**Background**

Builders of small robot arms buy their joints from specialist dealers. They want a complete powered rotary joint with its drive electronics inside, so that an arm needs only links, one supply and one bus. We are a small drive maker that turns and mills aluminium and designs its own electronics. We cannot cut gears or wind motors, and have money only for simple tooling. We plan 1,500 joints a year at a middle price.

**Goals**

- 35 N m continuous at 18 rpm (108°/s), 56 N m peak, turning endlessly.
- Carry 7 kg, link included, centred 0.5 m away in any direction, with no second bearing.
- Lost motion at the output under 1 arc minute.
- Know its position at switch-on, even if moved by hand while off, for five years without service.

**Constraints**

- At most 90 mm across (leads apart), 85 mm long and 1.3 kg.
- 100 W motor rating on 36 V DC ±10 %; at most 4 A continuous and 8 A peak.
- Continuous duty in a 40 °C room, bolted to an aluminium link that cools like a plate of 300 × 300 × 10 mm. Indoors and dry; no grease may reach the motor or the outside.
- Driven link: 45 mm H7 bore, 3.5 mm deep; sixteen M3 screws on a 54 mm circle at 18° steps, the four quarter places left free.
- Carrying link: 45 mm H7 bore, 2 mm deep; eight M3 screws on a 73 mm circle, 11° either side of the four diagonals.
- Power by XT30 plug. CANopen (pins to CiA 303-1) and RS485 by a male DE-9 plug.
- The arm's stop contactor cuts the 36 V. A 42 V, 100 W braking clamp sits on the joint's side of it.

## Design

## What the arm asks of the joint

Holding 7 kg at 0.5 m takes 7 × 9.81 × 0.5 = 34 N m, just inside the 35 N m rating. At peak, 22 N m is left for speeding up. If the load hangs out along the axis, the same 34 N m tilts the output's face.

The output gives 35 N m × 1.885 rad/s = 66 W. A 100 W motor at 1,500 rpm gives 0.64 N m, so the joint needs a reduction near 80.

## Getting 35 N m into 90 mm

| Choice | Option | At the brief's limits | Result |
|---|---|---|---|
| Drive | Ring motor alone | a 68 mm stator gives 0.64 N m per 10 mm of stack; 35 N m needs about 550 mm | far too long |
| | Two planetary stages | 1 arc minute at 30 mm radius is 0.009 mm of total tooth play | too fine for gears at a middle price |
| | Strain wave gear | bought as a matched set with its output bearing | chosen |
| Gear form | Cup | its open end is filled by the wave generator, so the front bearing's hub, 9.5 mm high, needs length of its own | up to 9.5 mm longer, which uses up the 85 mm |
| | Hat | the front bearing stands inside the 42 mm bore | chosen |
| Finned body | Milled from solid | 48 grooves, the narrowest about 2 mm wide, on each body | too much machine time |
| | Slice of an extrusion between two turned plates | fins come with the bar; one simple die | chosen |

The flexspline has 160 teeth and is held. The circular spline has 162 and turns once in 81 motor turns. At 70 % efficiency, 0.64 × 81 × 0.7 = 36 N m and 1.0 × 81 × 0.7 = 57 N m. Speed is 1,500 / 81 = 18.5 rpm.

## Stacking motor, gear and board

From the back come cover 6 mm, rear plate 8, finned housing 20.5, front plate 5, then the gear and the output flange. With both pilots the length is 76 mm.

Both bearing hubs nest. The front one reaches 11.5 mm into the flexspline and the rear one goes into the hollow rotor hub. The drive board lies behind the motor, with the encoder chip 2.3 mm from a magnet on the shaft's end.

## Keeping the shaft and cam centred

The shaft runs in a 6901 and a 6800 bearing. The front one sits between a lip and a circlip. Three nested wave washers load the rear one with 75 N, more than the gear's estimated pull of 66 N at peak, so by this sum the shaft stays pressed forward. Only 9 N is left for the washers' tolerance: their force at the fitted height must be measured, and stiffer ones chosen if it falls short.

Play in spigots and gear pilot can put the shaft's end 0.055 mm off the gear's axis. The cam therefore floats 0.2 mm on an Oldham coupling and centres itself.

## Carrying 56 N m to the arm

- **Gear to front plate:** twelve M3 screws at 2.5 kN. 12 × 2.5 kN × 0.10 × 36.5 mm = 110 N m by friction, at the contact ring's mean radius. M3x22 enters the plate 3.5 mm; the next length, 25, would run 1.5 mm out of its back. The short thread calls for 7075.
- **Front plate to housing:** 56 N m at 36.5 mm is 1,530 N. Two 3 mm dowels carry it even without friction, at 108 MPa in shear and 1,530 / (2 × 3 × 4.5) = 57 MPa on the aluminium, which yields from 170 MPa up. Eight M2.5 screws hold the plate down; the tilt, 37 N m at this face, adds about 4 × 37 / (8 × 0.073) = 253 N to one of them.
- **Housing to cover:** eight M2.5 screws at 2.2 kN hold 8 × 2.2 kN × 0.10 × 36.5 mm = 64 N m, again at the contact ring's mean radius. Two long dowels run through the rear plate into the cover. The arm's eight M3 screws, at 2.5 kN each, hold 73 N m.
- **Output:** each M3 screw at 2.5 kN on the 54 mm circle holds 6.75 N m. The flange's own four hold only 27 N m, so the link's sixteen screws do the work, with 108 N m.

## Letting 60 W out

At full load 126 W go in and 66 W come out. I estimate that the case sheds 0.5 W/K and the link 0.9 W/K. The case then rises 60 / 1.4 = 43 K, to 83 °C. The transistors lie under the board and press on the cover through a silicone pad, squeezed from 3 to 2.5 mm. Thermistors in the winding and on the board let the drive cut its current.

Bare metal at 83 °C burns at a touch. A slotted nylon guard therefore stands 2.5 mm off the body on three ribs, and its front lip ends 3 mm from the output flange. The slots are 4 mm wide, too narrow for a fingertip to reach the metal 4.5 mm below. I estimate that the guard settles about midway between case and room, near 62 °C, which in plastic can be touched briefly; this has to be tested.

What the guard costs in cooling has to be tested too. The drive cuts its current when the board reaches 100 °C, which is with the case at 88 °C. For that the case must still shed 60 / 48 - 0.9 = 0.35 W/K, so the guard may cost 0.15 of the bare case's 0.5 W/K.

## Pieces, materials and processes

| Piece | Material | Process | What that asks of the shape |
|---|---|---|---|
| Finned housing | aluminium 6063-T6 | extruded, sawn, bored, tapped, anodised | one section all along |
| Front plate | aluminium 7075-T6 | turned, milled, anodised | notches and holes from the gear's side |
| Rear plate, rear cover | aluminium 6061-T6 | turned, milled, anodised | round steps, open pockets; three tapped holes in the plate's rim |
| Output flange | aluminium 6061-T6 | turned, milled | bright, round |
| Motor shaft | alloy steel 42CrMo4 | turned, milled, ground | four seats ground in one holding |
| Rotor hub | aluminium 7075-T6 | turned, broached | keyway runs through |
| Cam spacer, bearing retainer | free-cutting steel 11SMnPb30 | turned, blackened | parted from bar |
| Magnet holder | brass C360 | turned | plain steps |
| Drive board | FR4 | etched, soldered | bays for the plugs |
| Thermal pad | silicone | die cut | flat |
| Lead grommet | rubber EPDM | moulded | parts at its rib |
| Touch guard | nylon PA12 | laser sintered, dyed black | 2 mm walls; slots and lip need no tool |

Bought: gear set, stator and magnet ring, ball bearings, circlip, washers, keys, dowels, seals, screws, plugs, leads, cable ties, electronic parts, encoder magnet and cell.

## Leads, stop and position memory

Both leads leave radially through one squeezed grommet, each with a cable tie behind it. The power socket takes 8.5 A against a peak of 7.8 A at 32.4 V. That rating is for a cool socket, and the board reaches 95 °C; it has to be worked out from the maker's derating curve, and a larger socket fitted if it is too low.

When the arm drives the joint, about 66 × 0.7 = 46 W flows back, and 74 W at peak torque. The arm's clamp is rated 100 W. If the bus still reaches 44 V, the drive shorts the motor.

With the supply off, two magnetic latches wake the controller to count half turns. At 6 µA a 450 mAh cell lasts 75,000 hours, or 8.6 years before self-discharge. The cell sits on the signal lead, away from the hot case.

## Putting it together and opening it again

1. Press the dowels into the housing and bond in the stator from the rear.
2. Build the rotor with the front plate and front bearing. Lower it in on a guide, because the magnets pull across a 0.6 mm gap. Drive the front plate's eight screws, which the gear will cover.
3. Fit the wave washers and rear plate; four screws hold it until the cover goes on.
4. Bolt on the gear, then slide in the wave generator while turning the shaft slowly. Fit retainer, end screw and flange.
5. Plug in the board, seat the grommet and close the cover.
6. Slide the guard on from the front, its open slot over the leads, and drive its three screws into the rear plate's rim.

The motor leads have a service loop, so the board can be held 20 mm clear for unplugging. The cover is also the mounting face, so the joint must come off the arm first.

## Check against the brief

| Target | Verdict |
|---|---|
| 35 N m continuous, 56 N m peak | to be tested: 36 and 57 N m calculated, with little margin if the gear's efficiency falls below 70 % |
| 18 rpm, endless | 18.5 rpm calculated; to be tested at 32.4 V |
| 7 kg at 0.5 m, any direction | to be tested: needs 34 of the 35 N m; for tilt, the bearing is estimated good for 120 N m |
| Lost motion under 1 arc minute | to be tested; the Oldham coupling adds a few arc seconds |
| Position kept five years | about 8 years calculated; to be tested |
| 90 mm across, 85 mm long | met without a brake: 89 mm over the guard, and 76 mm; the grommet's sleeves reach 44 mm from the axis |
| 1.3 kg | met without a brake: adding up the pieces gives about 1.16 kg |
| 100 W, 4 A, 8 A peak | 3.9 and 7.8 A calculated at 32.4 V; to be tested |
| Continuous duty at 40 °C | to be tested with the guard on; case at 83 °C by estimate without it, and 88 °C is the most it may reach |
| Grease kept in | lip seal, two O-rings and a sealed bearing, but bare metal joints within the gear set; to be tested |
| Links and plugs | met: 44.988 mm pilots, 3 and 1.5 mm high; both bolt circles and both plugs as given; CAN on pins 2, 7 and 3 to CiA 303-1, RS485 on 1 and 8 |
| Braking clamp | to be tested: at most 74 W of its 100 W calculated |
| Middle price | not costed; needs prices for the bought sets and made pieces at 1,500 a year |

Missed, and to be solved before release (the model has no brake yet):

- Nothing holds a heavy arm when the supply is cut, so it sinks; shorting the motor slows it only while the drive's electronics still have power. The motor shaft needs a spring-applied brake that opens only under power and can stop a moving arm; whether one can do with the 9 mm of length, 0.14 kg and 0.1 A still free has to be checked.
- The guard still leaves hot metal within touch: its three steel screw heads, 0.6 mm under the surface, and, beside the leads, a strip of the cover's rim, about 22 × 6 mm, and the rear plate's edge round the grommet. Nylon screws are enough for a guard of 33 g; a flap on the grommet could cover the strip and the edge.
- The carrying link takes 0.9 × 43 = 39 W, so next to the joint its bare metal can burn too. The joint's guard doesn't cover it; the arm's builder must be asked to guard it.

Trade-offs I accept:

- There is no encoder on the output, so gear wind-up is not measured.
- On a mount that takes no heat, full power is for a third of the time at most, and for less by what the guard costs in cooling.
- The carrying link's screws may enter only 5 to 5.5 mm.

design.py (build123d, millimetres) builds the pieces and their assembly, and ends with product, the parts list, where each made piece names the folder of its shop programs. Its other words: bodies: what moves as one, the first standing still; joins: how the copies of a body hold; joints: a tree, each at 0 in the pose drawn; couples: gears, screws, belts and cables; cables: drawn only; order: each copy with the way it comes from, and how far; show: about six seconds of the product at work; stands: false if it is held, hung or bolted down; mounted: what a wall, door or bench holds; part_of: the larger machine; yearly: how many are made in a year; spec: the ratings, loads, sizes and flows of such a product; drives: what moves each axis; tools: tool points with their payload; unit: two parts of one bought reducer or screw; tolerances: datums, sizes and fits that matter, by piece. Part 1 of 2:

FILE: design.py
"""Integrated servo joint, 100 W, 36 V: ring motor, hat-type strain wave gear 17-80, encoder and drive in one body.

Round pieces are built along z, which is the joint's axis and points to the output; z = 0 is the face between
motor and gear. Angles count from the side where the leads leave.
"""
import math

from build123d import *


# ---- common ----
BODY_D = 80
PILOT_PLAY = 0.05  # off the diameter of turned spigots in turned bores
GEAR_PILOT_PLAY, CAM_SEAT_PLAY = 0.03, 0.01  # in the gear's ground bores; with the spigots the shaft's end strays 0.055 at most
LINK_PILOT_PLAY = 0.012  # off the diameter of the two links' pilots: the middle of h7
BOND = 0.05  # glue gap on the diameter
PRESS, BEARING_FIT = 0.045, 0.005  # interference on the diameter: the hub, in a reamed bore, stays tight when hot; k5 journals
EDGE = 0.2  # broken edges
LEAD_IN = 0.4
PITCH = {2.5: 0.45, 3: 0.5, 4: 0.7}
TAP_DRILL = {2.5: 2.05, 3: 2.5, 4: 3.3}
DRILL_POINT = 118
CLEARANCE = {2.5: 2.9, 3: 3.4}
QUARTERS = (0, 90, 180, 270)
BODY_CLOCK = 7
OUTPUT_CLOCK = 65

# ---- finned housing ----
HOUSING_D, HOUSING_L = 79.5, 20.5
FIN_T, FIN_R = 1.1, 0.4
FIN_ANGLES = (15, 20, 25, 30, 35)  # mirrored about each wide land
WIDE_LAND, NARROW_LAND, LAND_R = 12.6, 5.8, 1
GROOVE_FLOOR_D, BOSS_FLOOR_D = 72, 78.2
BOSS_ANGLE = 22.5  # the groove over each screw boss is shallow
TIE_PCD, TIE_M = 73, 2.5
TIE_THREAD, TIE_DRILLED = 7.5, 9
COVER_SCREW_ANGLES = [BOSS_ANGLE + 45 * k for k in range(8)]
REAR_SCREW_ANGLES = [q + 45 for q in QUARTERS]  # in the narrow lands
FRONT_SCREW_ANGLES = [q + a for q in QUARTERS for a in (45, 90 - BOSS_ANGLE)]
DOWEL_D, FRONT_DOWEL_L, REAR_DOWEL_L = 3, 12, 20  # ISO 8734, m6; the rear pair stands 4.5 deep in the cover
FRONT_DOWEL_ANGLES, REAR_DOWEL_ANGLES = (84, 264), (90, 274)  # rear plate and cover go on one way only
DOWEL_REAMED, DOWEL_DRILLED, DOWEL_DRILL_D = 7.5, 9, 2.9
DOWEL_SEAT_D, DOWEL_SLIP_D = 2.98, 3.02  # reamed: pressed into the housing, sliding in plates and cover, which their spigots centre
DOWEL_POSITION = 0.02  # zone of each dowel hole, from its piece's spigot or bore
SHOULDER_D, SHOULDER_L = 66, 3  # the stator's stop

# ---- frameless motor 68 x 10 ----
STATOR_D, STATOR_BORE, STACK_L, SLOTS = 68, 51, 10, 18
YOKE_D, TOOTH_W, SHOE_T, SLOT_MOUTH = 62.6, 3.6, 0.9, 1.6
COIL_IN, COIL_OUT, COIL_W, COIL_END = 26.6, 30.7, 8.8, 3.5
AIR_GAP, POLES, POLE_T, POLE_GAP, ROTOR_BORE, ROTOR_L = 0.6, 20, 2, 1, 42, 12
ROTOR_D = STATOR_BORE - 2 * AIR_GAP
BEAD_D, BEAD_L, BEAD_AT, BEAD_DROP = 1.6, 4, 28.4, 2  # the winding's thermistor lies between two coil ends

# ---- front plate ----
FRONT_T, FRONT_EDGE = 5, 0.4
NOTCH_W, NOTCH_DEPTH = 5.4, 3.8  # for the heads of the gear's own four screws
NOTCH_ANGLES = [q + 15 for q in QUARTERS]
SPIGOT_L, GEAR_PILOT_D, GEAR_PILOT_L, WEB_T = 2.5, 62, 2, 2
ROOM_D, FRONT_RIM_T = 64, 3
FRONT_HUB_D, FRONT_HUB_TOP, FRONT_LIP_D, FRONT_SEAT = 30, 11.5, 21, 2
TIE_CBORE_D, TIE_CBORE_DEPTH = 4.8, 2.8
CORD, RING_GROOVE_W, RING_GROOVE_DEPTH = 1, 1.4, 0.75  # O-rings, squeezed 25 %
BRIM_RING_D, FLANGE_RING_D = 64, 46

# ---- rear plate ----
REAR_T = 8
REAR_HUB_D, REAR_HUB_TOP, REAR_LIP_D, REAR_LIP_T = 24, 8.5, 14, 1.5
POST_H, POST_W, POST_CIRCLE_D, POST_R = 7.4, 7, 50, 3.3  # four posts carry the board
POST_THREAD, POST_DRILLED = 5.5, 7
WINDOW_Y, WINDOW_L, WINDOW_W, WINDOW_R = -27.8, 12.4, 6.4, 1.8  # passes the motor's leads with their plugs on, a quarter turn from their sockets
GROMMET_W, GROMMET_H, GROMMET_IN, GROMMET_OUT = 20, 7, 32.5, 38.7
RIB_AT, RIB_W, SLEEVE_D, SLEEVE_TIP_D, SLEEVE_OUT = 35.4, 3.4, 7, 6.6, 43
LEAD_D, LEAD_Y = 5, 6
GROMMET_FREE_H, GROMMET_BORE = 8, 4.4  # the cover squeezes it 12 %, and it grips each lead by 12 %
STRAP_W, STRAP_T, STRAP_HEAD = 2.5, 1, (4.5, 3, 4)  # a tie on each lead stops against the grommet

# ---- rear cover ----
COVER_T, COVER_EDGE = 6, 0.5
RECESS_W, RECESS_DEPTH, COVER_PCD = 5.6, 2.4, 74  # the heads lie 0.3 under the mounting face
# The cover's eight screws, class 10.9 at 1 N m, clamp 2.2 kN each: by friction alone they hold 64 N m at 0.10, and 96 at 0.15
COVER_SCREW_L = 18  # 6.4 of it in the housing
COVER_BORE, COVER_DEPTH = 66, 4
MOUNT_PILOT_D, MOUNT_PILOT_BORE, MOUNT_PILOT_L = 45, 41, 1.5  # h7 pilot for the carrying link
MOUNT_M, MOUNT_ANGLES = 3, [q + 45 + a for q in QUARTERS for a in (-11, 11)]  # its bolt circle, for screws that enter 5 to 5.5

# ---- touch guard ----
GUARD_D, GUARD_WALL, GUARD_LIP_D = 89, 2, 70
GUARD_BACK_GAP, GUARD_FRONT_GAP = 0.5, 1  # it ends short of both links
GUARD_ANGLES, GUARD_RIB_W = (60, 180, 300), 8  # its ribs rest on the body, and are screwed to the rear plate's rim
GUARD_SCREW_AT, GUARD_THREAD, GUARD_DRILLED = 4, 4.5, 5.5
GUARD_CBORE_D, GUARD_CBORE_DEPTH = 5.4, 2  # the heads lie 0.6 under its surface
LEAD_SLOT_W, LEAD_SLOT_L = 22, 14  # open to the back, so that the guard slides on over the leads
VENT_W, VENT_L = 4, 28  # two rows; too narrow for a fingertip to reach the metal
VENT_ANGLES = [a for a in range(30, 340, 10) if a not in GUARD_ANGLES]

# ---- strain wave gear 17-80, hat type, on its crossed roller bearing ----
FLEX_TEETH = 160
RING_TEETH = FLEX_TEETH + 2
RATIO = RING_TEETH // (RING_TEETH - FLEX_TEETH)  # the flexspline is held, the circular spline turns
BRIM_T, BRIM_EDGE, RACE_L, LIP_D, LIP_L, LIP_EDGE = 3, 0.4, 15.5, 68, 3, 0.4
GEAR_PCD, GEAR_M, GEAR_SCREWS = 74, 3, 12
# The gear's screws are set to 1.3 N m, 2.5 kN each. The shortest full thread in the 7075 plate, 1.7, then bears 175 of its 330 MPa,
# and friction holds 110 N m at 0.10
GEAR_SCREW_L = 22  # the longest stock length that ends inside the front plate
GEAR_SCREW_ANGLES = [360 / GEAR_SCREWS * k for k in range(GEAR_SCREWS)]
HAT_BORE, HAT_WALL, HAT_L, DIAPHRAGM_AT, DIAPHRAGM_T = 42, 0.3, 26.5, 2.5, 0.4
TOOTH_H, TEETH_L = 0.4, 8.5
# The thin bearing fills the flexspline's bore, so each lobe of the cam lifts both by WAVE and puts the teeth 0.22 deep into mesh
TIP_GAP = 0.05  # between the tooth tips half way from lobe to flank; flexspline and thin outer ring are drawn at this mean size all round
ROLLER_PCD, ROLLER_D, ROLLERS, ROLLER_AT = 60, 5, 32, 9
RACE_BORE, INNER_D, INNER_BORE, INNER_SETBACK = 61, 59, 48, 0.5
SEAL_D, SEAL_L = 66, 4
SPLINE_D, SPLINE_T, SPLINE_PILOT_L = 60, 5.5, 3
WAVE, FLEX_BEARING_D, CAM_D, FLEX_BEARING_W, FLEX_RING_T = 0.27, HAT_BORE, 30.3, 6.3, 0.9
FLEX_BALLS, FLEX_BALL_D, CAM_HUB_D, CAM_L, CAM_SETBACK = 21, 4.5, 16, 11.8, 1.2
CAM_HOLES, CAM_HOLE_D, CAM_HOLE_PCD, CAGE_T, CAGE_W = 8, 4.5, 23, 1.2, 2
OLDHAM_D, OLDHAM_T, DOG_W, DOG_H = 26, 3.2, 3.6, 1.6  # the Oldham coupling lets the cam centre itself in the gear, up to CAM_FLOAT off the shaft
CAM_FLOAT, CAM_END_PLAY, DOG_PLAY = 0.2, 0.05, 0.01  # all round the hub, at each face, and at the dogs, which is 3 arc seconds at the output

# ---- output flange ----
FLANGE_D, FLANGE_L, FLANGE_EDGE = 64, 8, 0.4
OUT_PCD, OUT_M, OUT_PLACES = 54, 3, 20
OUT_CBORE_D, OUT_CBORE_DEPTH, HOLE_EDGE = 6, 3.4, 0.2
OUT_PILOT_D, OUT_PILOT_L = 45, 3  # h7 pilot for the driven link
DISH_D, DISH_DEPTH, BOSS_D = 41, 2, 19  # both cones are at 45 degrees
SKIRT_L, POCKET_D, POCKET_DEPTH, OUT_THREAD = 3, 42, 4, 6
OUT_ANGLES = [360 / OUT_PLACES * k for k in range(OUT_PLACES)]

# ---- motor shaft and what it carries ----
FRONT_BEARING, REAR_BEARING = (12, 24, 6), (10, 19, 5)  # 6901 and 6800, sealed (2RS), with C3 clearance
COLLAR_D, COLLAR_L, RELIEF_D, CAM_SEAT_D = 15, 3.5, 11.8, 10
SHAFT_TAIL, END_M, END_THREAD, END_DRILLED, END_GAP = 2, 4, 8.5, 11, 0.3
KEY_L = 8  # DIN 6885 A; for each key its width, and the keyway's depth in shaft and hub
CAM_KEY_W, CAM_KEY_IN, CAM_KEY_OUT = 3, 1.8, 1.4
HUB_KEY_W, HUB_KEY_IN, HUB_KEY_OUT = 4, 2.5, 1.8
BORE_CLIP_GROOVE, BORE_CLIP_SLOT, BORE_CLIP_T = 25.2, 1.3, 1.2  # DIN 472 24; it bears on the groove's far flank and on the bearing
SPACER_D, SPACER_BORE = 15, 12.1  # the end screw clamps the cam's hub, spacer and bearing to the collar
WAVE_WASHER_D, WAVE_WASHER_BORE, WAVE_WASHER_T, WAVE_WASHER_H = 18.6, 15.3, 0.25, 1  # 1.9 high when free
WAVE_WASHERS = 3  # nested, they press with 75 N; the gear pulls the shaft the other way with 41 N, and 66 N at peak torque
RETAINER_D, RETAINER_BORE, RETAINER_T = 31.6, 4.3, 2.2  # keeps the thin bearing on the cam, and the cam on its hub
HUB_BORE, HUB_FLOOR_T, HUB_LIP_D, HUB_LIP_T, HUB_BOSS_D = 38.6, 2.5, 44, 1, 22
HOLDER_D, STEM_D, STEM_L, STEM_REAMED = 9, 5, 6, 7
MAGNET_D, MAGNET_T, MAGNET_SEAT_D, SENSOR_GAP = 6, 2.5, 6.1, 2.3  # about 55 mT at the chip, which takes 30 to 70

# ---- drive board ----
BOARD_D, BOARD_T, BOARD_PCD, BOARD_HOLE_D = 62, 1.6, 56, 2.7
SOCKET_X, LEAD_BAY_W, PHASE_BAY_W, BAY_R = 16.5, 30, 16, 1  # two bays leave room for the plugs
POWER_SOCKET_Y, SIGNAL_SOCKET_Y = 7, -6.5
FIT_PITCH, FIT_L, FIT_H, FIT_SIDE, FIT_NOSE, FIT_TAIL = 3, 9.9, 4.4, 3.65, 6, 7  # Micro-Fit 3.0
FIT_PEG_D, FIT_PEG_X = 3, SOCKET_X - 4.6  # the socket's locating peg
GH_W, GH_L, GH_H, GH_NOSE, GH_TAIL, GH_SETBACK = 13.25, 4.05, 4.25, 2.8, 3, 0.8  # JST GH, 8 ways
BRIDGE_X, BRIDGE_Y, FET_STEP = (-9.5, 0, 9.5), 16.5, 2.1  # three half bridges
FET_W, FET_H, SENSOR_SIZE = 3.3, 0.8, (3.9, 4.9, 1.6)
FET_PLACES = [(x + side * FET_STEP, BRIDGE_Y) for x in BRIDGE_X for side in (-1, 1)]
PAD_L, PAD_W, PAD_T, PAD_R = 29, 5, 3, 2  # squeezed 17 %
PAD_SEAT, PAD_PLAY = 0.3, 0.2  # its pocket in the cover
EZ_W, EZ_L, EZ_H, EZ_WALL, EZ_X, EZ_Y = 4.2, 4.5, 1.6, 0.5, -16, -6.9  # Pico-EZmate, 2 ways, on the cover's side of the board

# ---- the motor's leads ----
PHASE_WIRE_D, SENSOR_WIRE_D, WIRE_STEP, WIRE_BEND, WIRES_X, WIRES_Y = 1.3, 0.8, 1.35, 3.9, -2, -28.6
PHASE_SLEEVE_SIZE, PHASE_SLEEVE_T, PHASE_SLEEVE_L = (10.2, 3.4), 0.5, 4.5
LOOP_DROP, LOOP_Y = 3, -12.2  # their service loop, some 55 long, lies between plate and board and passes inside a post

# ---- plugs on the leads ----
SUB_FLANGE, SUB_SCREW_Y, SUB_SHELL, SUB_SHELL_L = (30.8, 12.5, 0.8), 12.5, (18.4, 9.1), 6  # DE-9, IEC 60807-3
SUB_PIN_D, SUB_PITCH, SUB_ROWS, SUB_WALL, SUB_BLEND = 1, 2.77, 2.84, 0.4, 0.6
HOOD_L, HOOD_W, HOOD_TAIL_W, HOOD_H, HOOD_WALL = 37, 21.5, 17, 15.4, 1.5
WING_L, HOOD_LIP_W, HOOD_LIP_L, LABEL_AT, LABEL_SIZE = 6.5, 13, 2.5, -14, (8, 14)
HOOD_SCREW_X, HOOD_SCREW_Y, HOOD_NICK_W, HOOD_NICK_FLOOR = -25.5, 8, 5.5, 4.6
LOCK_D, LOCK_OUT = 2.85, 5  # 4-40 UNC
SADDLE_W, SADDLE_L, SADDLE_T, SADDLE_RISE = 4.6, 11, 0.5, 0.6  # the clip under each locking screw's head
XT_L, XT_W, XT_H, XT_PITCH, XT_PIN_D, XT_MOUTH = 13, 10.2, 5.2, 5, 2, 7  # XT30
CELL_D, CELL_L = 10, 24.5  # ER10250
CELL_Y = -(LEAD_D + CELL_D) / 2 - 0.1
CELL_AT = 23.5
PACK_ROWS = [(0, 0, 6.4, 6.4), (3, -0.2, 7.2, 7), (7, -2.6, 12.4, 9.4), (11, -5, 16.6, 11.2), (17, -5.1, 16.8, 11.4), (23, -5.1, 16.8, 11.2),
             (29, -5.1, 16.8, 11.4), (36, -5, 16.6, 11.2), (39, -3, 12.6, 9.4), (42, -0.4, 7, 6.6)]  # along, aside, wide, high
SHRINK_ROWS = [(0, 0, 0, 0, 9.8, 6), (-7, -0.5, 0.6, 10, 7.2, 6.2), (-22, -1.8, 7, 33, 7, 7), (-38, -1.9, 21, 50, 7.8, 7.8),
               (-54, -1.2, 46, 63, 6.6, 6.6), (-63, -0.7, 67, 68, 6.2, 6.2)]  # x, y, z, turn, wide, high

# ---- stations along the axis ----
Z_HOUSING = -FRONT_T - HOUSING_L
Z_COVER = Z_HOUSING - REAR_T
Z_STACK = -FRONT_T - SHOULDER_L - STACK_L
Z_ROTOR = Z_STACK - (ROTOR_L - STACK_L) / 2
Z_COIL_END = Z_STACK - COIL_END
Z_BEAD = Z_STACK - BEAD_DROP
Z_WASHER = Z_HOUSING + REAR_LIP_T
Z_REAR_BEARING = Z_WASHER + WAVE_WASHER_H + (WAVE_WASHERS - 1) * WAVE_WASHER_T
Z_SHAFT_END = Z_REAR_BEARING - SHAFT_TAIL
Z_COLLAR = FRONT_SEAT - COLLAR_L
Z_CLIP = FRONT_SEAT + FRONT_BEARING[2]
CLIP_GROOVE_ZS = (Z_CLIP + BORE_CLIP_T - BORE_CLIP_SLOT, Z_CLIP + BORE_CLIP_T)
Z_BOARD_TOP = Z_HOUSING - POST_H
Z_BOARD = Z_BOARD_TOP - BOARD_T
Z_MAGNET = Z_BOARD_TOP + SENSOR_SIZE[2] + SENSOR_GAP
Z_LEAD = Z_COVER + GROMMET_H / 2
Z_LOOP = Z_HOUSING - LOOP_DROP
Z_RACE_FACE = BRIM_T + RACE_L
Z_SPLINE = Z_RACE_FACE + LIP_L
Z_FLANGE = Z_SPLINE + SPLINE_T
Z_CAM_FACE = Z_FLANGE - CAM_SETBACK
Z_CAM = Z_CAM_FACE - CAM_L
Z_OLDHAM = Z_CAM + DOG_H + CAM_END_PLAY
Z_CAM_DISC = Z_OLDHAM + OLDHAM_T + CAM_END_PLAY
CAM_T = Z_CAM_FACE - CAM_END_PLAY - Z_CAM_DISC
Z_CAM_KEY, Z_HUB_KEY = Z_CAM + CAM_L / 2, Z_COLLAR - 0.5 - KEY_L / 2
FLANGE_T = FLANGE_L - SKIRT_L
Z_GUARD = Z_COVER - COVER_T + GUARD_BACK_GAP
GUARD_L = Z_FLANGE + FLANGE_T - GUARD_FRONT_GAP - Z_GUARD

# ---- turned outlines: diameter, z, and a chamfer where the corner has one ----
HOUSING_BORE = [(STATOR_D + BOND, 0, LEAD_IN), (STATOR_D + BOND, HOUSING_L - SHOULDER_L),
                (SHOULDER_D, HOUSING_L - SHOULDER_L), (SHOULDER_D, HOUSING_L, LEAD_IN)]
HOUSING_ENDS = [(BODY_D, HOUSING_L), (BODY_D, 0)]

FRONT_OUTSIDE = [(FRONT_HUB_D, FRONT_HUB_TOP, LEAD_IN), (FRONT_HUB_D, GEAR_PILOT_L),
                 (GEAR_PILOT_D - GEAR_PILOT_PLAY, GEAR_PILOT_L, LEAD_IN), (GEAR_PILOT_D - GEAR_PILOT_PLAY, 0), (BODY_D, 0, FRONT_EDGE)]
FRONT_BACK = [(BODY_D, -FRONT_T, EDGE), (SHOULDER_D - PILOT_PLAY, -FRONT_T), (SHOULDER_D - PILOT_PLAY, -FRONT_T - SPIGOT_L, LEAD_IN)]
FRONT_ROOM = [(ROOM_D, -FRONT_T - SPIGOT_L, EDGE), (ROOM_D, GEAR_PILOT_L - WEB_T, FRONT_RIM_T + GEAR_PILOT_L - WEB_T)]
FRONT_BORE = [(FRONT_LIP_D, GEAR_PILOT_L - WEB_T), (FRONT_LIP_D, FRONT_SEAT), (FRONT_BEARING[1], FRONT_SEAT),
              (FRONT_BEARING[1], FRONT_HUB_TOP, LEAD_IN)]

REAR_SPIGOT_D = STATOR_D + BOND - PILOT_PLAY
REAR_OUTSIDE = [(REAR_HUB_D, REAR_HUB_TOP, LEAD_IN), (REAR_HUB_D, WEB_T), (REAR_SPIGOT_D, WEB_T, LEAD_IN), (REAR_SPIGOT_D, 0), (BODY_D, 0, EDGE)]
REAR_BACK = [(BODY_D, -REAR_T, EDGE), (COVER_BORE - PILOT_PLAY, -REAR_T), (COVER_BORE - PILOT_PLAY, -REAR_T - SPIGOT_L, LEAD_IN)]
REAR_ROOM = [(ROOM_D, -REAR_T - SPIGOT_L, EDGE), (ROOM_D, -POST_H), (POST_CIRCLE_D, -POST_H), (POST_CIRCLE_D, 0)]
REAR_BORE = [(REAR_LIP_D, 0), (REAR_LIP_D, REAR_LIP_T), (REAR_BEARING[1], REAR_LIP_T), (REAR_BEARING[1], REAR_HUB_TOP, LEAD_IN)]

COVER_ROOM = [(0, -COVER_DEPTH), (COVER_BORE, -COVER_DEPTH), (COVER_BORE, 0, LEAD_IN)]
COVER_RIM = [(BODY_D, 0, EDGE)]
COVER_BACK = [(BODY_D, -COVER_T, COVER_EDGE), (MOUNT_PILOT_D - LINK_PILOT_PLAY, -COVER_T),
              (MOUNT_PILOT_D - LINK_PILOT_PLAY, -COVER_T - MOUNT_PILOT_L, LEAD_IN)]
COVER_DISH = [(MOUNT_PILOT_BORE, -COVER_T - MOUNT_PILOT_L, EDGE), (MOUNT_PILOT_BORE, -COVER_T), (0, -COVER_T)]

FLANGE_TOP = FLANGE_T + OUT_PILOT_L
FLANGE_DISH = [(0, FLANGE_TOP), (BOSS_D, FLANGE_TOP), (BOSS_D + 2 * DISH_DEPTH, FLANGE_TOP - DISH_DEPTH),
               (DISH_D - 2 * DISH_DEPTH, FLANGE_TOP - DISH_DEPTH), (DISH_D, FLANGE_TOP)]
FLANGE_FRONT = [(OUT_PILOT_D - LINK_PILOT_PLAY, FLANGE_TOP, LEAD_IN), (OUT_PILOT_D - LINK_PILOT_PLAY, FLANGE_T), (FLANGE_D, FLANGE_T, FLANGE_EDGE)]
FLANGE_RIM = [(FLANGE_D, -SKIRT_L, EDGE)]
FLANGE_BORE = [(SPLINE_D, -SKIRT_L, LEAD_IN), (SPLINE_D, 0), (POCKET_D, 0, EDGE), (POCKET_D, POCKET_DEPTH), (0, POCKET_DEPTH)]

HUB_SEAT_D = FRONT_BEARING[0]
HUB_TOP, HUB_FACE = Z_COLLAR - Z_ROTOR, ROTOR_L + HUB_LIP_T
HUB_FRONT = [(HUB_BOSS_D, HUB_TOP, LEAD_IN), (HUB_BOSS_D, HUB_FACE), (HUB_LIP_D, HUB_FACE, EDGE)]
HUB_OUTSIDE = [(HUB_LIP_D, ROTOR_L), (ROTOR_BORE - BOND, ROTOR_L), (ROTOR_BORE - BOND, 0, LEAD_IN)]
HUB_INSIDE = [(HUB_BORE, 0, EDGE), (HUB_BORE, HUB_FACE - HUB_FLOOR_T), (HUB_SEAT_D, HUB_FACE - HUB_FLOOR_T, EDGE)]
HUB_MOUTH = [(HUB_SEAT_D, HUB_TOP, LEAD_IN)]

Z_SHAFT_TOP, Z_HUB_SEAT = Z_CAM_FACE - END_GAP, Z_ROTOR + HUB_FACE - HUB_FLOOR_T - 1
Z_REAR_SHOULDER = Z_REAR_BEARING + REAR_BEARING[2]
FRONT_JOURNAL_D, REAR_JOURNAL_D = FRONT_BEARING[0] + BEARING_FIT, REAR_BEARING[0] + BEARING_FIT
SHAFT_FRONT = [(CAM_SEAT_D - CAM_SEAT_PLAY, Z_SHAFT_TOP, LEAD_IN), (CAM_SEAT_D - CAM_SEAT_PLAY, Z_CAM - 1), (FRONT_JOURNAL_D, Z_CAM - 1, LEAD_IN),
               (FRONT_JOURNAL_D, FRONT_SEAT), (COLLAR_D, FRONT_SEAT, EDGE)]
SHAFT_REAR = [(COLLAR_D, Z_COLLAR, EDGE), (HUB_SEAT_D + PRESS, Z_COLLAR), (HUB_SEAT_D + PRESS, Z_HUB_SEAT), (RELIEF_D, Z_HUB_SEAT - 0.8),
              (RELIEF_D, Z_REAR_SHOULDER), (REAR_JOURNAL_D, Z_REAR_SHOULDER), (REAR_JOURNAL_D, Z_SHAFT_END, LEAD_IN)]
KEYWAYS = [(CAM_SEAT_D, Z_CAM_KEY, CAM_KEY_W, CAM_KEY_IN), (HUB_SEAT_D, Z_HUB_KEY, HUB_KEY_W, HUB_KEY_IN)]

SPACER_L = Z_CAM - Z_CLIP
SPACER_OUTSIDE = [(SPACER_D, SPACER_L, EDGE), (SPACER_D, 0, EDGE)]
SPACER_INSIDE = [(SPACER_BORE, 0, 0.3), (SPACER_BORE, SPACER_L, 0.3)]

RETAINER_OUTSIDE = [(RETAINER_D, RETAINER_T), (RETAINER_D, 0, EDGE)]
RETAINER_INSIDE = [(RETAINER_BORE, 0), (RETAINER_BORE, RETAINER_T)]

HOLDER_L = Z_SHAFT_END - Z_MAGNET
HOLDER_OUTSIDE = [(STEM_D - BOND, HOLDER_L + STEM_L, LEAD_IN), (STEM_D - BOND, HOLDER_L), (HOLDER_D, HOLDER_L, EDGE), (HOLDER_D, 0, EDGE)]

MIN_Z = (Align.CENTER, Align.CENTER, Align.MIN)
MAX_Z = (Align.CENTER, Align.CENTER, Align.MAX)


def chamfered(corners):
    """The (radius, z) points of a closed outline, with its chamfers cut."""
    points = [Vector(c[0] / 2, c[1]) for c in corners]
    out = []
    for k, (here, corner) in enumerate(zip(points, corners)):
        if len(corner) == 2:
            out.append(here)
        else:
            out += [here + (other - here).normalized() * corner[2] for other in (points[k - 1], points[(k + 1) % len(points)])]
    return [(p.X, p.Y) for p in out]


def half_section(corners):
    with BuildSketch(Plane.XZ) as section:
        with BuildLine():
            Polyline(chamfered(corners), close=True)
        make_face()
    return section.sketch


def polar(pcd, angle):
    return pcd / 2 * math.cos(math.radians(angle)), pcd / 2 * math.sin(math.radians(angle))


def on_circle(pcd, angles, z=0, below=False):
    """Places on a bolt circle, each with its x pointing outward; below: for holes that enter from underneath."""
    return [Rot(0, 0, a) * Pos(pcd / 2, 0, z) * Rot(180 * below, 0, 0) for a in angles]


def outward(d, angles, z):
    """Places on the outside of a round piece, each with its z pointing outward."""
    return [place * Rot(0, 90, 0) for place in on_circle(d, angles, z)]


def drilled(d, depth, mouth_d=None, mouth_depth=None):
    """A blind hole below z = 0 with its drill point; the mouth is the tapped or reamed part."""
    mouth = [(mouth_d, 0), (mouth_d, -mouth_depth), (d, -mouth_depth)] if mouth_d else [(d, 0)]
    with BuildPart(mode=Mode.PRIVATE) as hole:
        revolve(half_section([(0, 0), *mouth, (d, -depth), (0, -depth - 0.3 * d)]), Axis.Z)
    return hole.part


def tapped(m, thread, depth):
    return drilled(TAP_DRILL[m], depth, m, thread)


def ring(outer, inner, z0, z1):
    return half_section([(inner, z0), (outer, z0), (outer, z1), (inner, z1)])


def seal_groove(bore, z0, z1):
    return ring(bore + CORD + RING_GROOVE_W, bore + CORD - RING_GROOVE_W, z0, z1)


def sector(d, start, end):
    with BuildSketch(mode=Mode.PRIVATE) as pie:
        with BuildLine():
            Polyline(polar(d, end), (0, 0), polar(d, start))
            CenterArc((0, 0), d / 2, start, end - start)
        make_face()
    return pie.sketch


def toothed(teeth, root_d, tip_d):
    step = 360 / teeth
    return [polar(d, step * (k + part)) for k in range(teeth) for d, part in ((root_d, -0.38), (tip_d, -0.14), (tip_d, 0.14), (root_d, 0.38))]


# ======== pieces that are made ========

def housing_section():
    """The extrusion's outside: eight groups of five fins between wide and narrow lands."""
    with BuildSketch() as group:
        Circle(GROOVE_FLOOR_D / 2)
        for angle, width in ((0, WIDE_LAND), (45, NARROW_LAND), *((a, FIN_T) for a in FIN_ANGLES)):
            Rectangle(BODY_D, width, rotation=angle)
        add(sector(BOSS_FLOOR_D, FIN_ANGLES[1], FIN_ANGLES[2]))
        add(sector(HOUSING_D, 0, 45), mode=Mode.INTERSECT)
        tips = group.vertices().group_by(lambda v: round(math.hypot(v.X, v.Y), 2))[-1].sort_by(Axis.Y)
        fillet([tips[1], tips[-2]], LAND_R)
        roots = [v for v in group.vertices() if abs(2 * math.hypot(v.X, v.Y) - GROOVE_FLOOR_D) < 0.01]
        fillet([v for v in group.vertices() if any(v.distance_to(c) < 0.01 for c in (*roots, *tips[2:-2]))], FIN_R)
        mirror(about=Plane.XZ)
    with BuildSketch() as section:
        with PolarLocations(0, 4):
            add(group.sketch)
    return section.sketch


def make_housing():
    with BuildPart() as housing:
        extrude(housing_section(), amount=HOUSING_L)
        revolve(half_section(HOUSING_BORE + HOUSING_ENDS), Axis.Z, mode=Mode.INTERSECT)
        screw_hole, dowel_hole = tapped(TIE_M, TIE_THREAD, TIE_DRILLED), drilled(DOWEL_DRILL_D, DOWEL_DRILLED, DOWEL_SEAT_D, DOWEL_REAMED)
        with Locations(*on_circle(TIE_PCD, FRONT_SCREW_ANGLES, HOUSING_L), *on_circle(TIE_PCD, REAR_SCREW_ANGLES, below=True),
                       *on_circle(COVER_PCD, COVER_SCREW_ANGLES, below=True)):
            add(screw_hole, mode=Mode.SUBTRACT)
        with Locations(*on_circle(TIE_PCD, FRONT_DOWEL_ANGLES, HOUSING_L), *on_circle(TIE_PCD, REAR_DOWEL_ANGLES, below=True)):
            add(dowel_hole, mode=Mode.SUBTRACT)
    return housing.part


def make_front_plate():
    with BuildPart() as plate:
        revolve(half_section(FRONT_OUTSIDE + FRONT_BACK + FRONT_ROOM + FRONT_BORE), Axis.Z)
        revolve(ring(BORE_CLIP_GROOVE, FRONT_LIP_D, *CLIP_GROOVE_ZS), Axis.Z, mode=Mode.SUBTRACT)
        revolve(seal_groove(BRIM_RING_D, -RING_GROOVE_DEPTH, 0), Axis.Z, mode=Mode.SUBTRACT)
        with BuildSketch():
            with Locations(*on_circle(GEAR_PCD + NOTCH_W, NOTCH_ANGLES)):
                SlotCenterToCenter(NOTCH_W, NOTCH_W)
        extrude(amount=-NOTCH_DEPTH, mode=Mode.SUBTRACT)
        with Locations(*on_circle(GEAR_PCD, GEAR_SCREW_ANGLES)):
            Hole(GEAR_M / 2, FRONT_T)
        with Locations(*on_circle(TIE_PCD, FRONT_SCREW_ANGLES)):
            CounterBoreHole(CLEARANCE[TIE_M] / 2, TIE_CBORE_D / 2, TIE_CBORE_DEPTH, FRONT_T)
        with Locations(*on_circle(TIE_PCD, FRONT_DOWEL_ANGLES)):
            Hole(DOWEL_SLIP_D / 2, FRONT_T)
    return plate.part


def make_rear_plate():
    with BuildPart() as plate:
        revolve(half_section(REAR_OUTSIDE + REAR_BACK + REAR_ROOM + REAR_BORE), Axis.Z)
        with BuildSketch() as bays:  # all but the four posts is milled away
            Circle(ROOM_D / 2)
            with Locations(*on_circle(ROOM_D, REAR_SCREW_ANGLES)):
                Rectangle(ROOM_D - POST_CIRCLE_D + 2, POST_W, mode=Mode.SUBTRACT)
            fillet([v for v in bays.vertices() if math.hypot(v.X, v.Y) > ROOM_D / 2 - 0.01 and abs(v.Y) > 1], POST_R)
        extrude(amount=-POST_H, mode=Mode.SUBTRACT)
        with BuildSketch(Plane.XY.offset(GROMMET_H - REAR_T)):  # seat of the grommet, with a groove for its rib
            with Locations((RIB_AT, 0)):
                Rectangle(BODY_D - ROOM_D, GROMMET_W)
                SlotCenterToCenter(GROMMET_W, RIB_W, rotation=90)
        extrude(amount=-GROMMET_H - SPIGOT_L, mode=Mode.SUBTRACT)
        with BuildSketch():
            with Locations((0, WINDOW_Y)):
                RectangleRounded(WINDOW_L, WINDOW_W, WINDOW_R)
        extrude(amount=WEB_T, mode=Mode.SUBTRACT)
        with Locations(*on_circle(COVER_PCD, COVER_SCREW_ANGLES)):
            Hole(CLEARANCE[TIE_M] / 2, REAR_T)
        with Locations(*on_circle(TIE_PCD, REAR_SCREW_ANGLES, -REAR_T, below=True)):
            CounterBoreHole(CLEARANCE[TIE_M] / 2, TIE_CBORE_D / 2, TIE_CBORE_DEPTH, REAR_T)
        post_hole = tapped(TIE_M, POST_THREAD, POST_DRILLED)
        with Locations(*on_circle(BOARD_PCD, REAR_SCREW_ANGLES, -POST_H, below=True)):
            add(post_hole, mode=Mode.SUBTRACT)
        with Locations(*on_circle(TIE_PCD, REAR_DOWEL_ANGLES)):
            Hole(DOWEL_SLIP_D / 2, REAR_T)
        guard_hole = tapped(TIE_M, GUARD_THREAD, GUARD_DRILLED)
        with Locations(*outward(BODY_D, GUARD_ANGLES, -GUARD_SCREW_AT)):
            add(guard_hole, mode=Mode.SUBTRACT)
    return plate.part


def make_rear_cover():
    with BuildPart() as cover:
        revolve(half_section(COVER_ROOM + COVER_RIM + COVER_BACK + COVER_DISH), Axis.Z)
        with BuildSketch(Plane.XY.offset(-COVER_T)):
            with Locations(*on_circle(COVER_PCD + RECESS_W, COVER_SCREW_ANGLES)):
                SlotCenterToCenter(RECESS_W, RECESS_W)
        extrude(amount=RECESS_DEPTH, mode=Mode.SUBTRACT)
        with Locations(*on_circle(COVER_PCD, COVER_SCREW_ANGLES)):
            Hole(CLEARANCE[TIE_M] / 2, COVER_T)
        with Locations(*on_circle(TIE_PCD, MOUNT_ANGLES)):
            Hole(MOUNT_M / 2, COVER_T)
        with Locations(*on_circle(TIE_PCD, REAR_DOWEL_ANGLES)):
            Hole(DOWEL_SLIP_D / 2, COVER_T)
        with BuildSketch(Plane.XY.offset(-COVER_DEPTH)):
            with Locations((0, BRIDGE_Y)):
                RectangleRounded(PAD_L + PAD_PLAY, PAD_W + PAD_PLAY, PAD_R)
        extrude(amount=-PAD_SEAT, mode=Mode.SUBTRACT)
    return cover.part


def make_output_flange():
    with BuildPart() as flange:
        revolve(half_section(FLANGE_DISH + FLANGE_FRONT + FLANGE_RIM + FLANGE_BORE), Axis.Z)
        revolve(seal_groove(FLANGE_RING_D, 0, RING_GROOVE_DEPTH), Axis.Z, mode=Mode.SUBTRACT)
        with Locations(*on_circle(OUT_PCD, OUT_ANGLES, FLANGE_T)):
            CounterSinkHole(CLEARANCE[OUT_M] / 2, CLEARANCE[OUT_M] / 2 + HOLE_EDGE, FLANGE_T, DRILL_POINT)
        with Locations(*on_circle(OUT_PCD, QUARTERS, FLANGE_T)):
            CounterSinkHole(OUT_CBORE_D / 2, OUT_CBORE_D / 2 + HOLE_EDGE, OUT_CBORE_DEPTH, DRILL_POINT)
    return flange.part


def make_motor_shaft():
    with BuildPart() as shaft:
        revolve(half_section([(0, Z_SHAFT_TOP), *SHAFT_FRONT, *SHAFT_REAR, (0, Z_SHAFT_END)]), Axis.Z)
        for seat_d, z, width, depth in KEYWAYS:
            with BuildSketch(Plane.YZ.offset(seat_d / 2 - depth)):
                with Locations((0, z)):
                    SlotOverall(KEY_L, width, rotation=90)
            extrude(amount=width, mode=Mode.SUBTRACT)
        end_hole, stem_hole = tapped(END_M, END_THREAD, END_DRILLED), drilled(STEM_D - 0.2, STEM_REAMED + 1, STEM_D, STEM_REAMED)
        with Locations((0, 0, Z_SHAFT_TOP)):
            add(end_hole, mode=Mode.SUBTRACT)
        with Locations(Location((0, 0, Z_SHAFT_END), (180, 0, 0))):
            add(stem_hole, mode=Mode.SUBTRACT)
    return shaft.part


def make_rotor_hub():
    with BuildPart() as hub:
        revolve(half_section(HUB_FRONT + HUB_OUTSIDE + HUB_INSIDE + HUB_MOUTH), Axis.Z)
        Box(HUB_SEAT_D / 2 + HUB_KEY_OUT, HUB_KEY_W, HUB_TOP, align=(Align.MIN, Align.CENTER, Align.MIN), mode=Mode.SUBTRACT)
    return hub.part


def make_cam_spacer():
    with BuildPart() as spacer:
        revolve(half_section(SPACER_OUTSIDE + SPACER_INSIDE), Axis.Z)
    return spacer.part


def make_bearing_retainer():
    with BuildPart() as retainer:
        revolve(half_section(RETAINER_OUTSIDE + RETAINER_INSIDE), Axis.Z)
    return retainer.part


def make_magnet_holder():
    with BuildPart() as holder:
        revolve(half_section([(0, HOLDER_L + STEM_L), *HOLDER_OUTSIDE, (0, 0)]), Axis.Z)
        Cylinder(MAGNET_SEAT_D / 2, MAGNET_T, align=MIN_Z, mode=Mode.SUBTRACT)
    return holder.part


def board_outline():
    with BuildSketch() as outline:
        Circle(BOARD_D / 2)
        for side, width in ((1, LEAD_BAY_W), (-1, PHASE_BAY_W)):
            with Locations((side * (SOCKET_X + BOARD_D / 2), 0)):
                RectangleRounded(BOARD_D, width, BAY_R, mode=Mode.SUBTRACT)
    return outline.sketch


def make_drive_board():
    with BuildPart() as board:
        extrude(board_outline(), amount=BOARD_T)
        with Locations(*on_circle(BOARD_PCD, REAR_SCREW_ANGLES)):
            Hole(BOARD_HOLE_D / 2)
        with Locations((FIT_PEG_X, POWER_SOCKET_Y), (-FIT_PEG_X, 0)):
            Hole(FIT_PEG_D / 2)
    return board.part


def make_thermal_pad():
    with BuildPart() as pad:
        with BuildSketch():
            RectangleRounded(PAD_L, PAD_W, PAD_R)
        extrude(amount=PAD_T)
    return pad.part


def make_lead_grommet():
    with BuildPart() as grommet:
        with BuildSketch():
            with Locations(((GROMMET_IN + GROMMET_OUT) / 2 - RIB_AT, 0)):
                Rectangle(GROMMET_OUT - GROMMET_IN, GROMMET_W)
            SlotCenterToCenter(GROMMET_W, RIB_W, rotation=90)
        extrude(amount=GROMMET_FREE_H / 2, both=True)
        with Locations(Plane.YZ.offset(GROMMET_OUT - RIB_AT)):
            with Locations((-LEAD_Y, 0), (LEAD_Y, 0)):
                Cone(SLEEVE_D / 2 - 0.05, SLEEVE_TIP_D / 2, SLEEVE_OUT - GROMMET_OUT, align=MIN_Z)
                Hole(GROMMET_BORE / 2)
    return grommet.part


def make_touch_guard():
    with BuildPart() as guard:
        with BuildSketch():
            Circle(GUARD_D / 2)
            Circle(GUARD_D / 2 - GUARD_WALL, mode=Mode.SUBTRACT)
            with Locations(*on_circle((BODY_D + GUARD_D) / 2, GUARD_ANGLES)):
                Rectangle(GUARD_D - BODY_D, GUARD_RIB_W)
            Circle(GUARD_D / 2, mode=Mode.INTERSECT)
            Circle(BODY_D / 2, mode=Mode.SUBTRACT)
        extrude(amount=GUARD_L)
        revolve(ring(GUARD_D, GUARD_LIP_D, GUARD_L - GUARD_WALL, GUARD_L), Axis.Z)
        with Locations(*on_circle(BODY_D, VENT_ANGLES, GUARD_L / 4), *on_circle(BODY_D, VENT_ANGLES, 3 * GUARD_L / 4)):
            Box(GUARD_D - BODY_D, VENT_W, VENT_L, align=(Align.MIN, Align.CENTER, Align.CENTER), mode=Mode.SUBTRACT)
        with Locations((BODY_D / 2, 0, 0)):
            Box(GUARD_D - BODY_D, LEAD_SLOT_W, LEAD_SLOT_L, align=(Align.MIN, Align.CENTER, Align.MIN), mode=Mode.SUBTRACT)
        with Locations(*outward(GUARD_D, GUARD_ANGLES, Z_HOUSING - GUARD_SCREW_AT - Z_GUARD)):
            CounterBoreHole(CLEARANCE[TIE_M] / 2, GUARD_CBORE_D / 2, GUARD_CBORE_DEPTH, GUARD_D - BODY_D)
    return guard.part


# ======== bought: strain wave gear ========

def roller_track():
    half = ROLLER_D / math.sqrt(2) + 0.03
    return half_section([(ROLLER_PCD - 2 * half, ROLLER_AT), (ROLLER_PCD, ROLLER_AT - half), (ROLLER_PCD + 2 * half, ROLLER_AT), (ROLLER_PCD, ROLLER_AT + half)])


def make_flexspline():
    wall_d, top = HAT_BORE + 2 * HAT_WALL, DIAPHRAGM_AT + DIAPHRAGM_T
    with BuildPart() as hat:
        revolve(half_section([(BODY_D, 0, EDGE), (BODY_D, BRIM_T, BRIM_EDGE), (GEAR_PILOT_D, BRIM_T), (GEAR_PILOT_D, top), (wall_d, top, 0.6),
                              (wall_d, HAT_L), (HAT_BORE, HAT_L), (HAT_BORE, DIAPHRAGM_AT, 0.8), (GEAR_PILOT_D, DIAPHRAGM_AT), (GEAR_PILOT_D, 0, 0.3)]), Axis.Z)
        with BuildSketch(Plane.XY.offset(HAT_L)):
            Polygon(*toothed(FLEX_TEETH, wall_d + 0.1, wall_d + 2 * TOOTH_H), align=None)
            Circle(HAT_BORE / 2, mode=Mode.SUBTRACT)
        extrude(amount=-TEETH_L)
        with Locations(*on_circle(GEAR_PCD, GEAR_SCREW_ANGLES)):
            Hole(CLEARANCE[GEAR_M] / 2)
        with Locations(*on_circle(GEAR_PCD, NOTCH_ANGLES)):
            Hole(CLEARANCE[TIE_M] / 2)
    return hat.part


def make_outer_race():
    with BuildPart() as race:
        revolve(half_section([(RACE_BORE, BRIM_T), (BODY_D, BRIM_T, EDGE), (BODY_D, Z_RACE_FACE, 0.3), (LIP_D, Z_RACE_FACE, EDGE),
                              (LIP_D, Z_SPLINE, LIP_EDGE), (SEAL_D, Z_SPLINE, EDGE), (SEAL_D, Z_SPLINE - SEAL_L), (RACE_BORE, Z_SPLINE - SEAL_L)]), Axis.Z)
        revolve(roller_track(), Axis.Z, mode=Mode.SUBTRACT)
        with Locations(*on_circle(GEAR_PCD, GEAR_SCREW_ANGLES)):
            Hole(CLEARANCE[GEAR_M] / 2)
        with Locations(*on_circle(GEAR_PCD, NOTCH_ANGLES, BRIM_T, below=True)):
            Hole(TIE_M / 2, TIE_THREAD)
    return race.part


def make_inner_race():
    low = BRIM_T + INNER_SETBACK
    with BuildPart() as race:
        revolve(half_section([(INNER_BORE, low, 0.3), (INNER_D, low, 0.3), (INNER_D, Z_SPLINE, 0.3), (INNER_BORE, Z_SPLINE, 0.3)]), Axis.Z)
        revolve(roller_track(), Axis.Z, mode=Mode.SUBTRACT)
        with Locations(*on_circle(OUT_PCD, OUT_ANGLES, Z_SPLINE)):
            Hole(OUT_M / 2, OUT_THREAD)
    return race.part


def make_rollers():
    with BuildPart() as rollers:
        for k in range(ROLLERS):  # crossed in turn
            with Locations(Rot(0, 0, 360 / ROLLERS * k) * Pos(ROLLER_PCD / 2, 0, ROLLER_AT) * Rot(0, 45 * (-1) ** k, 0)):
                Cylinder(ROLLER_D / 2, ROLLER_D - 0.15)
    return rollers.part


def make_output_seal():
    low, top = Z_SPLINE - SEAL_L, Z_SPLINE - 0.3
    with BuildPart() as seal:
        revolve(half_section([(SEAL_D, low), (SEAL_D, top, 0.3), (RACE_BORE - 0.4, top), (INNER_D, low + 1.4), (INNER_D, low + 1),
                              (RACE_BORE, low + 0.6), (RACE_BORE + 0.8, top - 1), (SEAL_D - 2, top - 1), (SEAL_D - 2, low)]), Axis.Z)
    return seal.part


def make_circular_spline():
    tip_d = HAT_BORE + 2 * (HAT_WALL + TOOTH_H + TIP_GAP)
    with BuildPart() as spline:
        revolve(half_section([(0, -SPLINE_PILOT_L), (INNER_BORE - 0.02, -SPLINE_PILOT_L, 0.3), (INNER_BORE - 0.02, 0), (SPLINE_D - PILOT_PLAY, 0, EDGE),
                              (SPLINE_D - PILOT_PLAY, SPLINE_T, LEAD_IN), (0, SPLINE_T)]), Axis.Z)
        with BuildSketch():
            Polygon(*toothed(RING_TEETH, tip_d + 2 * TOOTH_H, tip_d), align=None)
        extrude(amount=SPLINE_T, both=True, mode=Mode.SUBTRACT)
        with Locations(*on_circle(OUT_PCD, OUT_ANGLES)):
            Hole(CLEARANCE[OUT_M] / 2)
    return spline.part


def dogs(turn):
    with BuildSketch() as pair:
        Rectangle(OLDHAM_D - 1, DOG_W, rotation=turn)
    return pair.sketch


def make_wave_hub():
    with BuildPart() as hub:
        extrude(dogs(0), amount=2 * DOG_H)
        Hole(CAM_HUB_D / 2 - 1)
        revolve(half_section([(CAM_SEAT_D, 0, 0.3), (OLDHAM_D, 0, 0.3), (OLDHAM_D, DOG_H), (CAM_HUB_D, DOG_H), (CAM_HUB_D, CAM_L), (CAM_SEAT_D, CAM_L)]), Axis.Z)
        Box(CAM_SEAT_D / 2 + CAM_KEY_OUT, CAM_KEY_W, CAM_L, align=(Align.MIN, Align.CENTER, Align.MIN), mode=Mode.SUBTRACT)
    return hub.part


def make_oldham_ring():
    with BuildPart() as slider:
        revolve(ring(OLDHAM_D, CAM_HUB_D + 2 * CAM_FLOAT, 0, OLDHAM_T), Axis.Z)
        Box(OLDHAM_D, DOG_W + DOG_PLAY, DOG_H, align=MIN_Z, mode=Mode.SUBTRACT)
        with Locations((0, 0, OLDHAM_T)):
            Box(DOG_W + DOG_PLAY, OLDHAM_D, DOG_H, align=MAX_Z, mode=Mode.SUBTRACT)
    return slider.part


def make_wave_cam():
    with BuildPart() as cam:
        with BuildSketch():
            Ellipse(CAM_D / 2 + WAVE, CAM_D / 2 - WAVE)
        extrude(amount=CAM_T)
        Cylinder(RETAINER_D / 2, CAM_T - FLEX_BEARING_W, align=MIN_Z)
        extrude(dogs(90), amount=-DOG_H)
        Hole(CAM_HUB_D / 2 + CAM_FLOAT)
        with PolarLocations(CAM_HOLE_PCD / 2, CAM_HOLES, start_angle=180 / CAM_HOLES):
            Hole(CAM_HOLE_D / 2)
    return cam.part


def make_flexible_bearing():
    track = (FLEX_BEARING_D + CAM_D) / 4
    with BuildPart() as bearing:
        with BuildSketch():
            Circle(FLEX_BEARING_D / 2)
            Circle(FLEX_BEARING_D / 2 - FLEX_RING_T, mode=Mode.SUBTRACT)
            for r, mode in ((CAM_D / 2 + FLEX_RING_T, Mode.ADD), (CAM_D / 2, Mode.SUBTRACT)):
                Ellipse(r + WAVE, r - WAVE, mode=mode)
        extrude(amount=FLEX_BEARING_W / 2, both=True)
        revolve(ring(2 * track + CAGE_T, 2 * track - CAGE_T, -CAGE_W / 2, CAGE_W / 2), Axis.Z)  # the cage
        with PolarLocations(track, FLEX_BALLS, start_angle=180 / FLEX_BALLS):
            Sphere(FLEX_BALL_D / 2, rotation=(0, 0, 90))
    return bearing.part


# ======== bought: frameless motor ========

def make_stator_stack():
    with BuildPart() as stack:
        with BuildSketch():
            Circle(STATOR_D / 2)
            Circle(YOKE_D / 2, mode=Mode.SUBTRACT)
            Circle(STATOR_BORE / 2 + SHOE_T)
            with PolarLocations((STATOR_BORE + STATOR_D) / 4 - 1, SLOTS):
                Rectangle((STATOR_D - STATOR_BORE) / 2, TOOTH_W)
            with PolarLocations(STATOR_BORE / 2, SLOTS, start_angle=180 / SLOTS):
                Rectangle(4 * SHOE_T, SLOT_MOUTH, mode=Mode.SUBTRACT)
            Circle(STATOR_BORE / 2, mode=Mode.SUBTRACT)
        extrude(amount=STACK_L)
    return stack.part


def make_stator_coils():
    with BuildPart() as coils:
        with BuildSketch(*[Plane(Rot(0, 0, 360 / SLOTS * k) * Plane.YZ.offset(COIL_IN).location) for k in range(SLOTS)]):
            with Locations((0, STACK_L / 2)):
                RectangleRounded(COIL_W, STACK_L + 2 * COIL_END, COIL_END)
                Rectangle(TOOTH_W, STACK_L, mode=Mode.SUBTRACT)
        extrude(amount=COIL_OUT - COIL_IN)
    return coils.part

def make_phase_sleeve():
    with BuildPart() as sleeve:  # silicone glass, round the motor's leads where they pass the rear plate
        with BuildSketch():
            SlotOverall(*PHASE_SLEEVE_SIZE)
            offset(amount=-PHASE_SLEEVE_T, mode=Mode.SUBTRACT)
        extrude(amount=-PHASE_SLEEVE_L)
    return sleeve.part


def make_rotor_ring():
    with BuildPart() as yoke:
        revolve(half_section([(ROTOR_BORE, 0, 0.3), (ROTOR_D - 2 * POLE_T, 0), (ROTOR_D - 2 * POLE_T, ROTOR_L), (ROTOR_BORE, ROTOR_L, 0.3)]), Axis.Z)
    return yoke.part


def make_rotor_magnets():
    with BuildPart() as magnets:
        with BuildSketch():
            Circle(ROTOR_D / 2)
            Circle(ROTOR_D / 2 - POLE_T, mode=Mode.SUBTRACT)
            with PolarLocations(ROTOR_D / 2, POLES):
                Rectangle(3 * POLE_T, POLE_GAP, mode=Mode.SUBTRACT)
        extrude(amount=ROTOR_L)
    return magnets.part


# ======== bought: standard parts ========

def make_screw(m, length, head):
    """head: "cap" (ISO 4762), "button" (ISO 7380), "pan" (ISO 7045) or "lobed" (ISO 14583); the shank points to -z."""
    d, h, key = {("cap", 2.5): (4.5, 2.5, 2), ("cap", 3): (5.5, 3, 2.5), ("button", 2.5): (4.7, 1.4, 1.5),
                 ("button", 4): (7.6, 2.2, 2.5), ("pan", 2): (4, 1.6, 0), ("lobed", 2.5): (5, 2.1, 2.4), ("pan", LOCK_D): (4.5, 2, 0)}[head, m]
    with BuildPart() as screw:
        revolve(half_section([(0, -length), (m, -length, 0.12 * m), (m, 0), (d, 0), (d, h), (0, h)]), Axis.Z)
        fillet(screw.edges().sort_by(Axis.Z)[-1], h * {"cap": 0.1, "button": 0.85, "pan": 0.5, "lobed": 0.5}[head])
        with BuildSketch(Plane.XY.offset(h)):
            if head == "lobed":
                Circle(key / 2)
                with PolarLocations(0.54 * key, 6):
                    Circle(0.18 * key, mode=Mode.SUBTRACT)
            elif key:
                RegularPolygon(key / 2, 6, major_radius=False)
            else:
                Rectangle(0.6 * d, 0.5)
                Rectangle(0.5, 0.6 * d)
        extrude(amount=-0.55 * h, mode=Mode.SUBTRACT)
    return screw.part


def ball_track(bore, outside, width, play):
    with BuildSketch(Plane.XZ) as track:
        with Locations(((bore + outside) / 4, width / 2)):
            Circle(0.14 * (outside - bore) + play)
    return track.sketch


def make_bearing_inner(bore, outside, width):
    land = bore + 0.32 * (outside - bore)
    with BuildPart() as inner:
        revolve(half_section([(bore, 0, 0.3), (land, 0), (land, width), (bore, width, 0.3)]), Axis.Z)
        revolve(ball_track(bore, outside, width, 0.02), Axis.Z, mode=Mode.SUBTRACT)
    return inner.part


def make_bearing_outer(bore, outside, width):
    land, rim = bore + 0.32 * (outside - bore) + 0.1, outside - 0.25 * (outside - bore)
    with BuildPart() as outer:  # with its row of balls and both seals
        revolve(half_section([(land, 0.3), (rim, 0.3), (rim, 0), (outside, 0, 0.3), (outside, width, 0.3), (rim, width),
                              (rim, width - 0.3), (land, width - 0.3)]), Axis.Z)
        revolve(ball_track(bore, outside, width, 0), Axis.Z)
    return outer.part


def make_bore_circlip():
    outer, back, lug, hole, gap = BORE_CLIP_GROOVE / 2, 2.6, 4.4, 2, 5.2
    reach, across = outer - lug + hole, gap / 2 + hole
    turn = math.asin(across / reach)
    with BuildPart() as clip:
        with BuildSketch():
            Circle(outer + back)
            with Locations((0, -0.2 * back)):
                Circle(outer - 0.8 * back, mode=Mode.SUBTRACT)
            with Locations(Rot(0, 0, math.degrees(turn)) * Pos(-gap / 4, -outer)):
                Rectangle(2 * hole + gap / 2, 2 * lug)
            mirror(about=Plane.YZ)
            Circle(outer, mode=Mode.INTERSECT)
            Rectangle(gap, 2 * outer, align=(Align.CENTER, Align.MAX), mode=Mode.SUBTRACT)
            with Locations(*[(side * across, -reach * math.cos(turn)) for side in (-1, 1)]):
                Circle(hole / 2, mode=Mode.SUBTRACT)
        extrude(amount=BORE_CLIP_T)
    return clip.part


def make_wave_washer():
    wave, turns = (WAVE_WASHER_H - WAVE_WASHER_T) / 2, [math.radians(10 * k) for k in range(36)]
    rims = [Edge.make_spline([(d / 2 * math.cos(t), d / 2 * math.sin(t), wave + wave * math.cos(3 * t)) for t in turns], periodic=True)
            for d in (WAVE_WASHER_BORE, WAVE_WASHER_D)]
    with BuildPart() as washer:
        extrude(Face.make_surface_from_curves(*rims), amount=WAVE_WASHER_T, dir=(0, 0, 1))
    return washer.part


def make_key(width):
    with BuildPart() as key:
        with BuildSketch():
            SlotOverall(KEY_L, width)
        extrude(amount=width)
        chamfer(key.edges().group_by(Axis.Z)[0] + key.edges().group_by(Axis.Z)[-1], EDGE)
    return key.part


def make_pin(d, length):
    with BuildPart() as pin:
        revolve(half_section([(0, 0), (d, 0, EDGE), (d, length, EDGE), (0, length)]), Axis.Z)
    return pin.part


def make_lead_tie():
    with BuildPart() as tie:  # round a lead along x, with its head toward -y
        Cylinder(LEAD_D / 2 + STRAP_T, STRAP_W, rotation=(0, 90, 0))
        with Locations((0, -LEAD_D / 2, 0)):
            Box(*STRAP_HEAD, align=(Align.CENTER, Align.MAX, Align.CENTER))
        with Locations(Plane.YZ):
            Hole(LEAD_D / 2)
    return tie.part


def make_o_ring(bore):
    with BuildPart() as o_ring:
        Torus((bore + CORD) / 2, CORD / 2)
    return o_ring.part


# ======== bought: parts of the board that other pieces meet ========

def make_chip(x, y, height):
    with BuildPart() as chip:
        Box(x, y, height, align=MIN_Z)
    return chip.part


def make_socket(width, length, height, nose):
    """A board socket on z = 0, its mouth at x = 0 toward +x, with a keyed opening and a ramp for the plug's latch."""
    with BuildPart() as socket:
        Box(length, width, height, align=(Align.MAX, Align.CENTER, Align.MIN))
        with BuildSketch(Plane.YZ):
            with Locations((0, height / 2)):
                Trapezoid(width - 3.2, height - 1.2, 90, 75)
        extrude(amount=-nose, mode=Mode.SUBTRACT)
        with BuildSketch(Plane.XZ):
            Polygon((-0.2, height), (-1.4, height + 0.5), (-1.4, height), align=None)
        extrude(amount=1, both=True)
    return socket.part


def make_plug(width, tail, height, nose):
    with BuildPart() as plug:
        Box(tail, width - 2, height, align=(Align.MIN, Align.CENTER, Align.MIN))
        with BuildSketch(Plane.YZ):
            with Locations((0, height / 2)):
                Trapezoid(width - 3.3, height - 1.3, 90, 75)
        extrude(amount=0.1 - nose)
        with BuildSketch(Plane.XZ):  # the latch
            Polygon((tail, height), (tail, height + 1.1), (-2.8, height + 1.1), (-2.8, height + 0.6), (-1.8, height + 0.1), (-1.45, height + 0.1),
                    (-1.45, height + 0.6), (tail - 0.8, height + 0.6), (tail - 0.8, height), align=None)
        extrude(amount=1, both=True)
    return plug.part


def make_flat_socket():
    """A low socket on z = 0, open at the top and, for the wires, toward +x at x = 0."""
    plug = make_flat_plug()
    with BuildPart() as socket:
        Box(EZ_L, EZ_W, EZ_H, align=(Align.MAX, Align.CENTER, Align.MIN))
        add(plug, mode=Mode.SUBTRACT)
    return socket.part
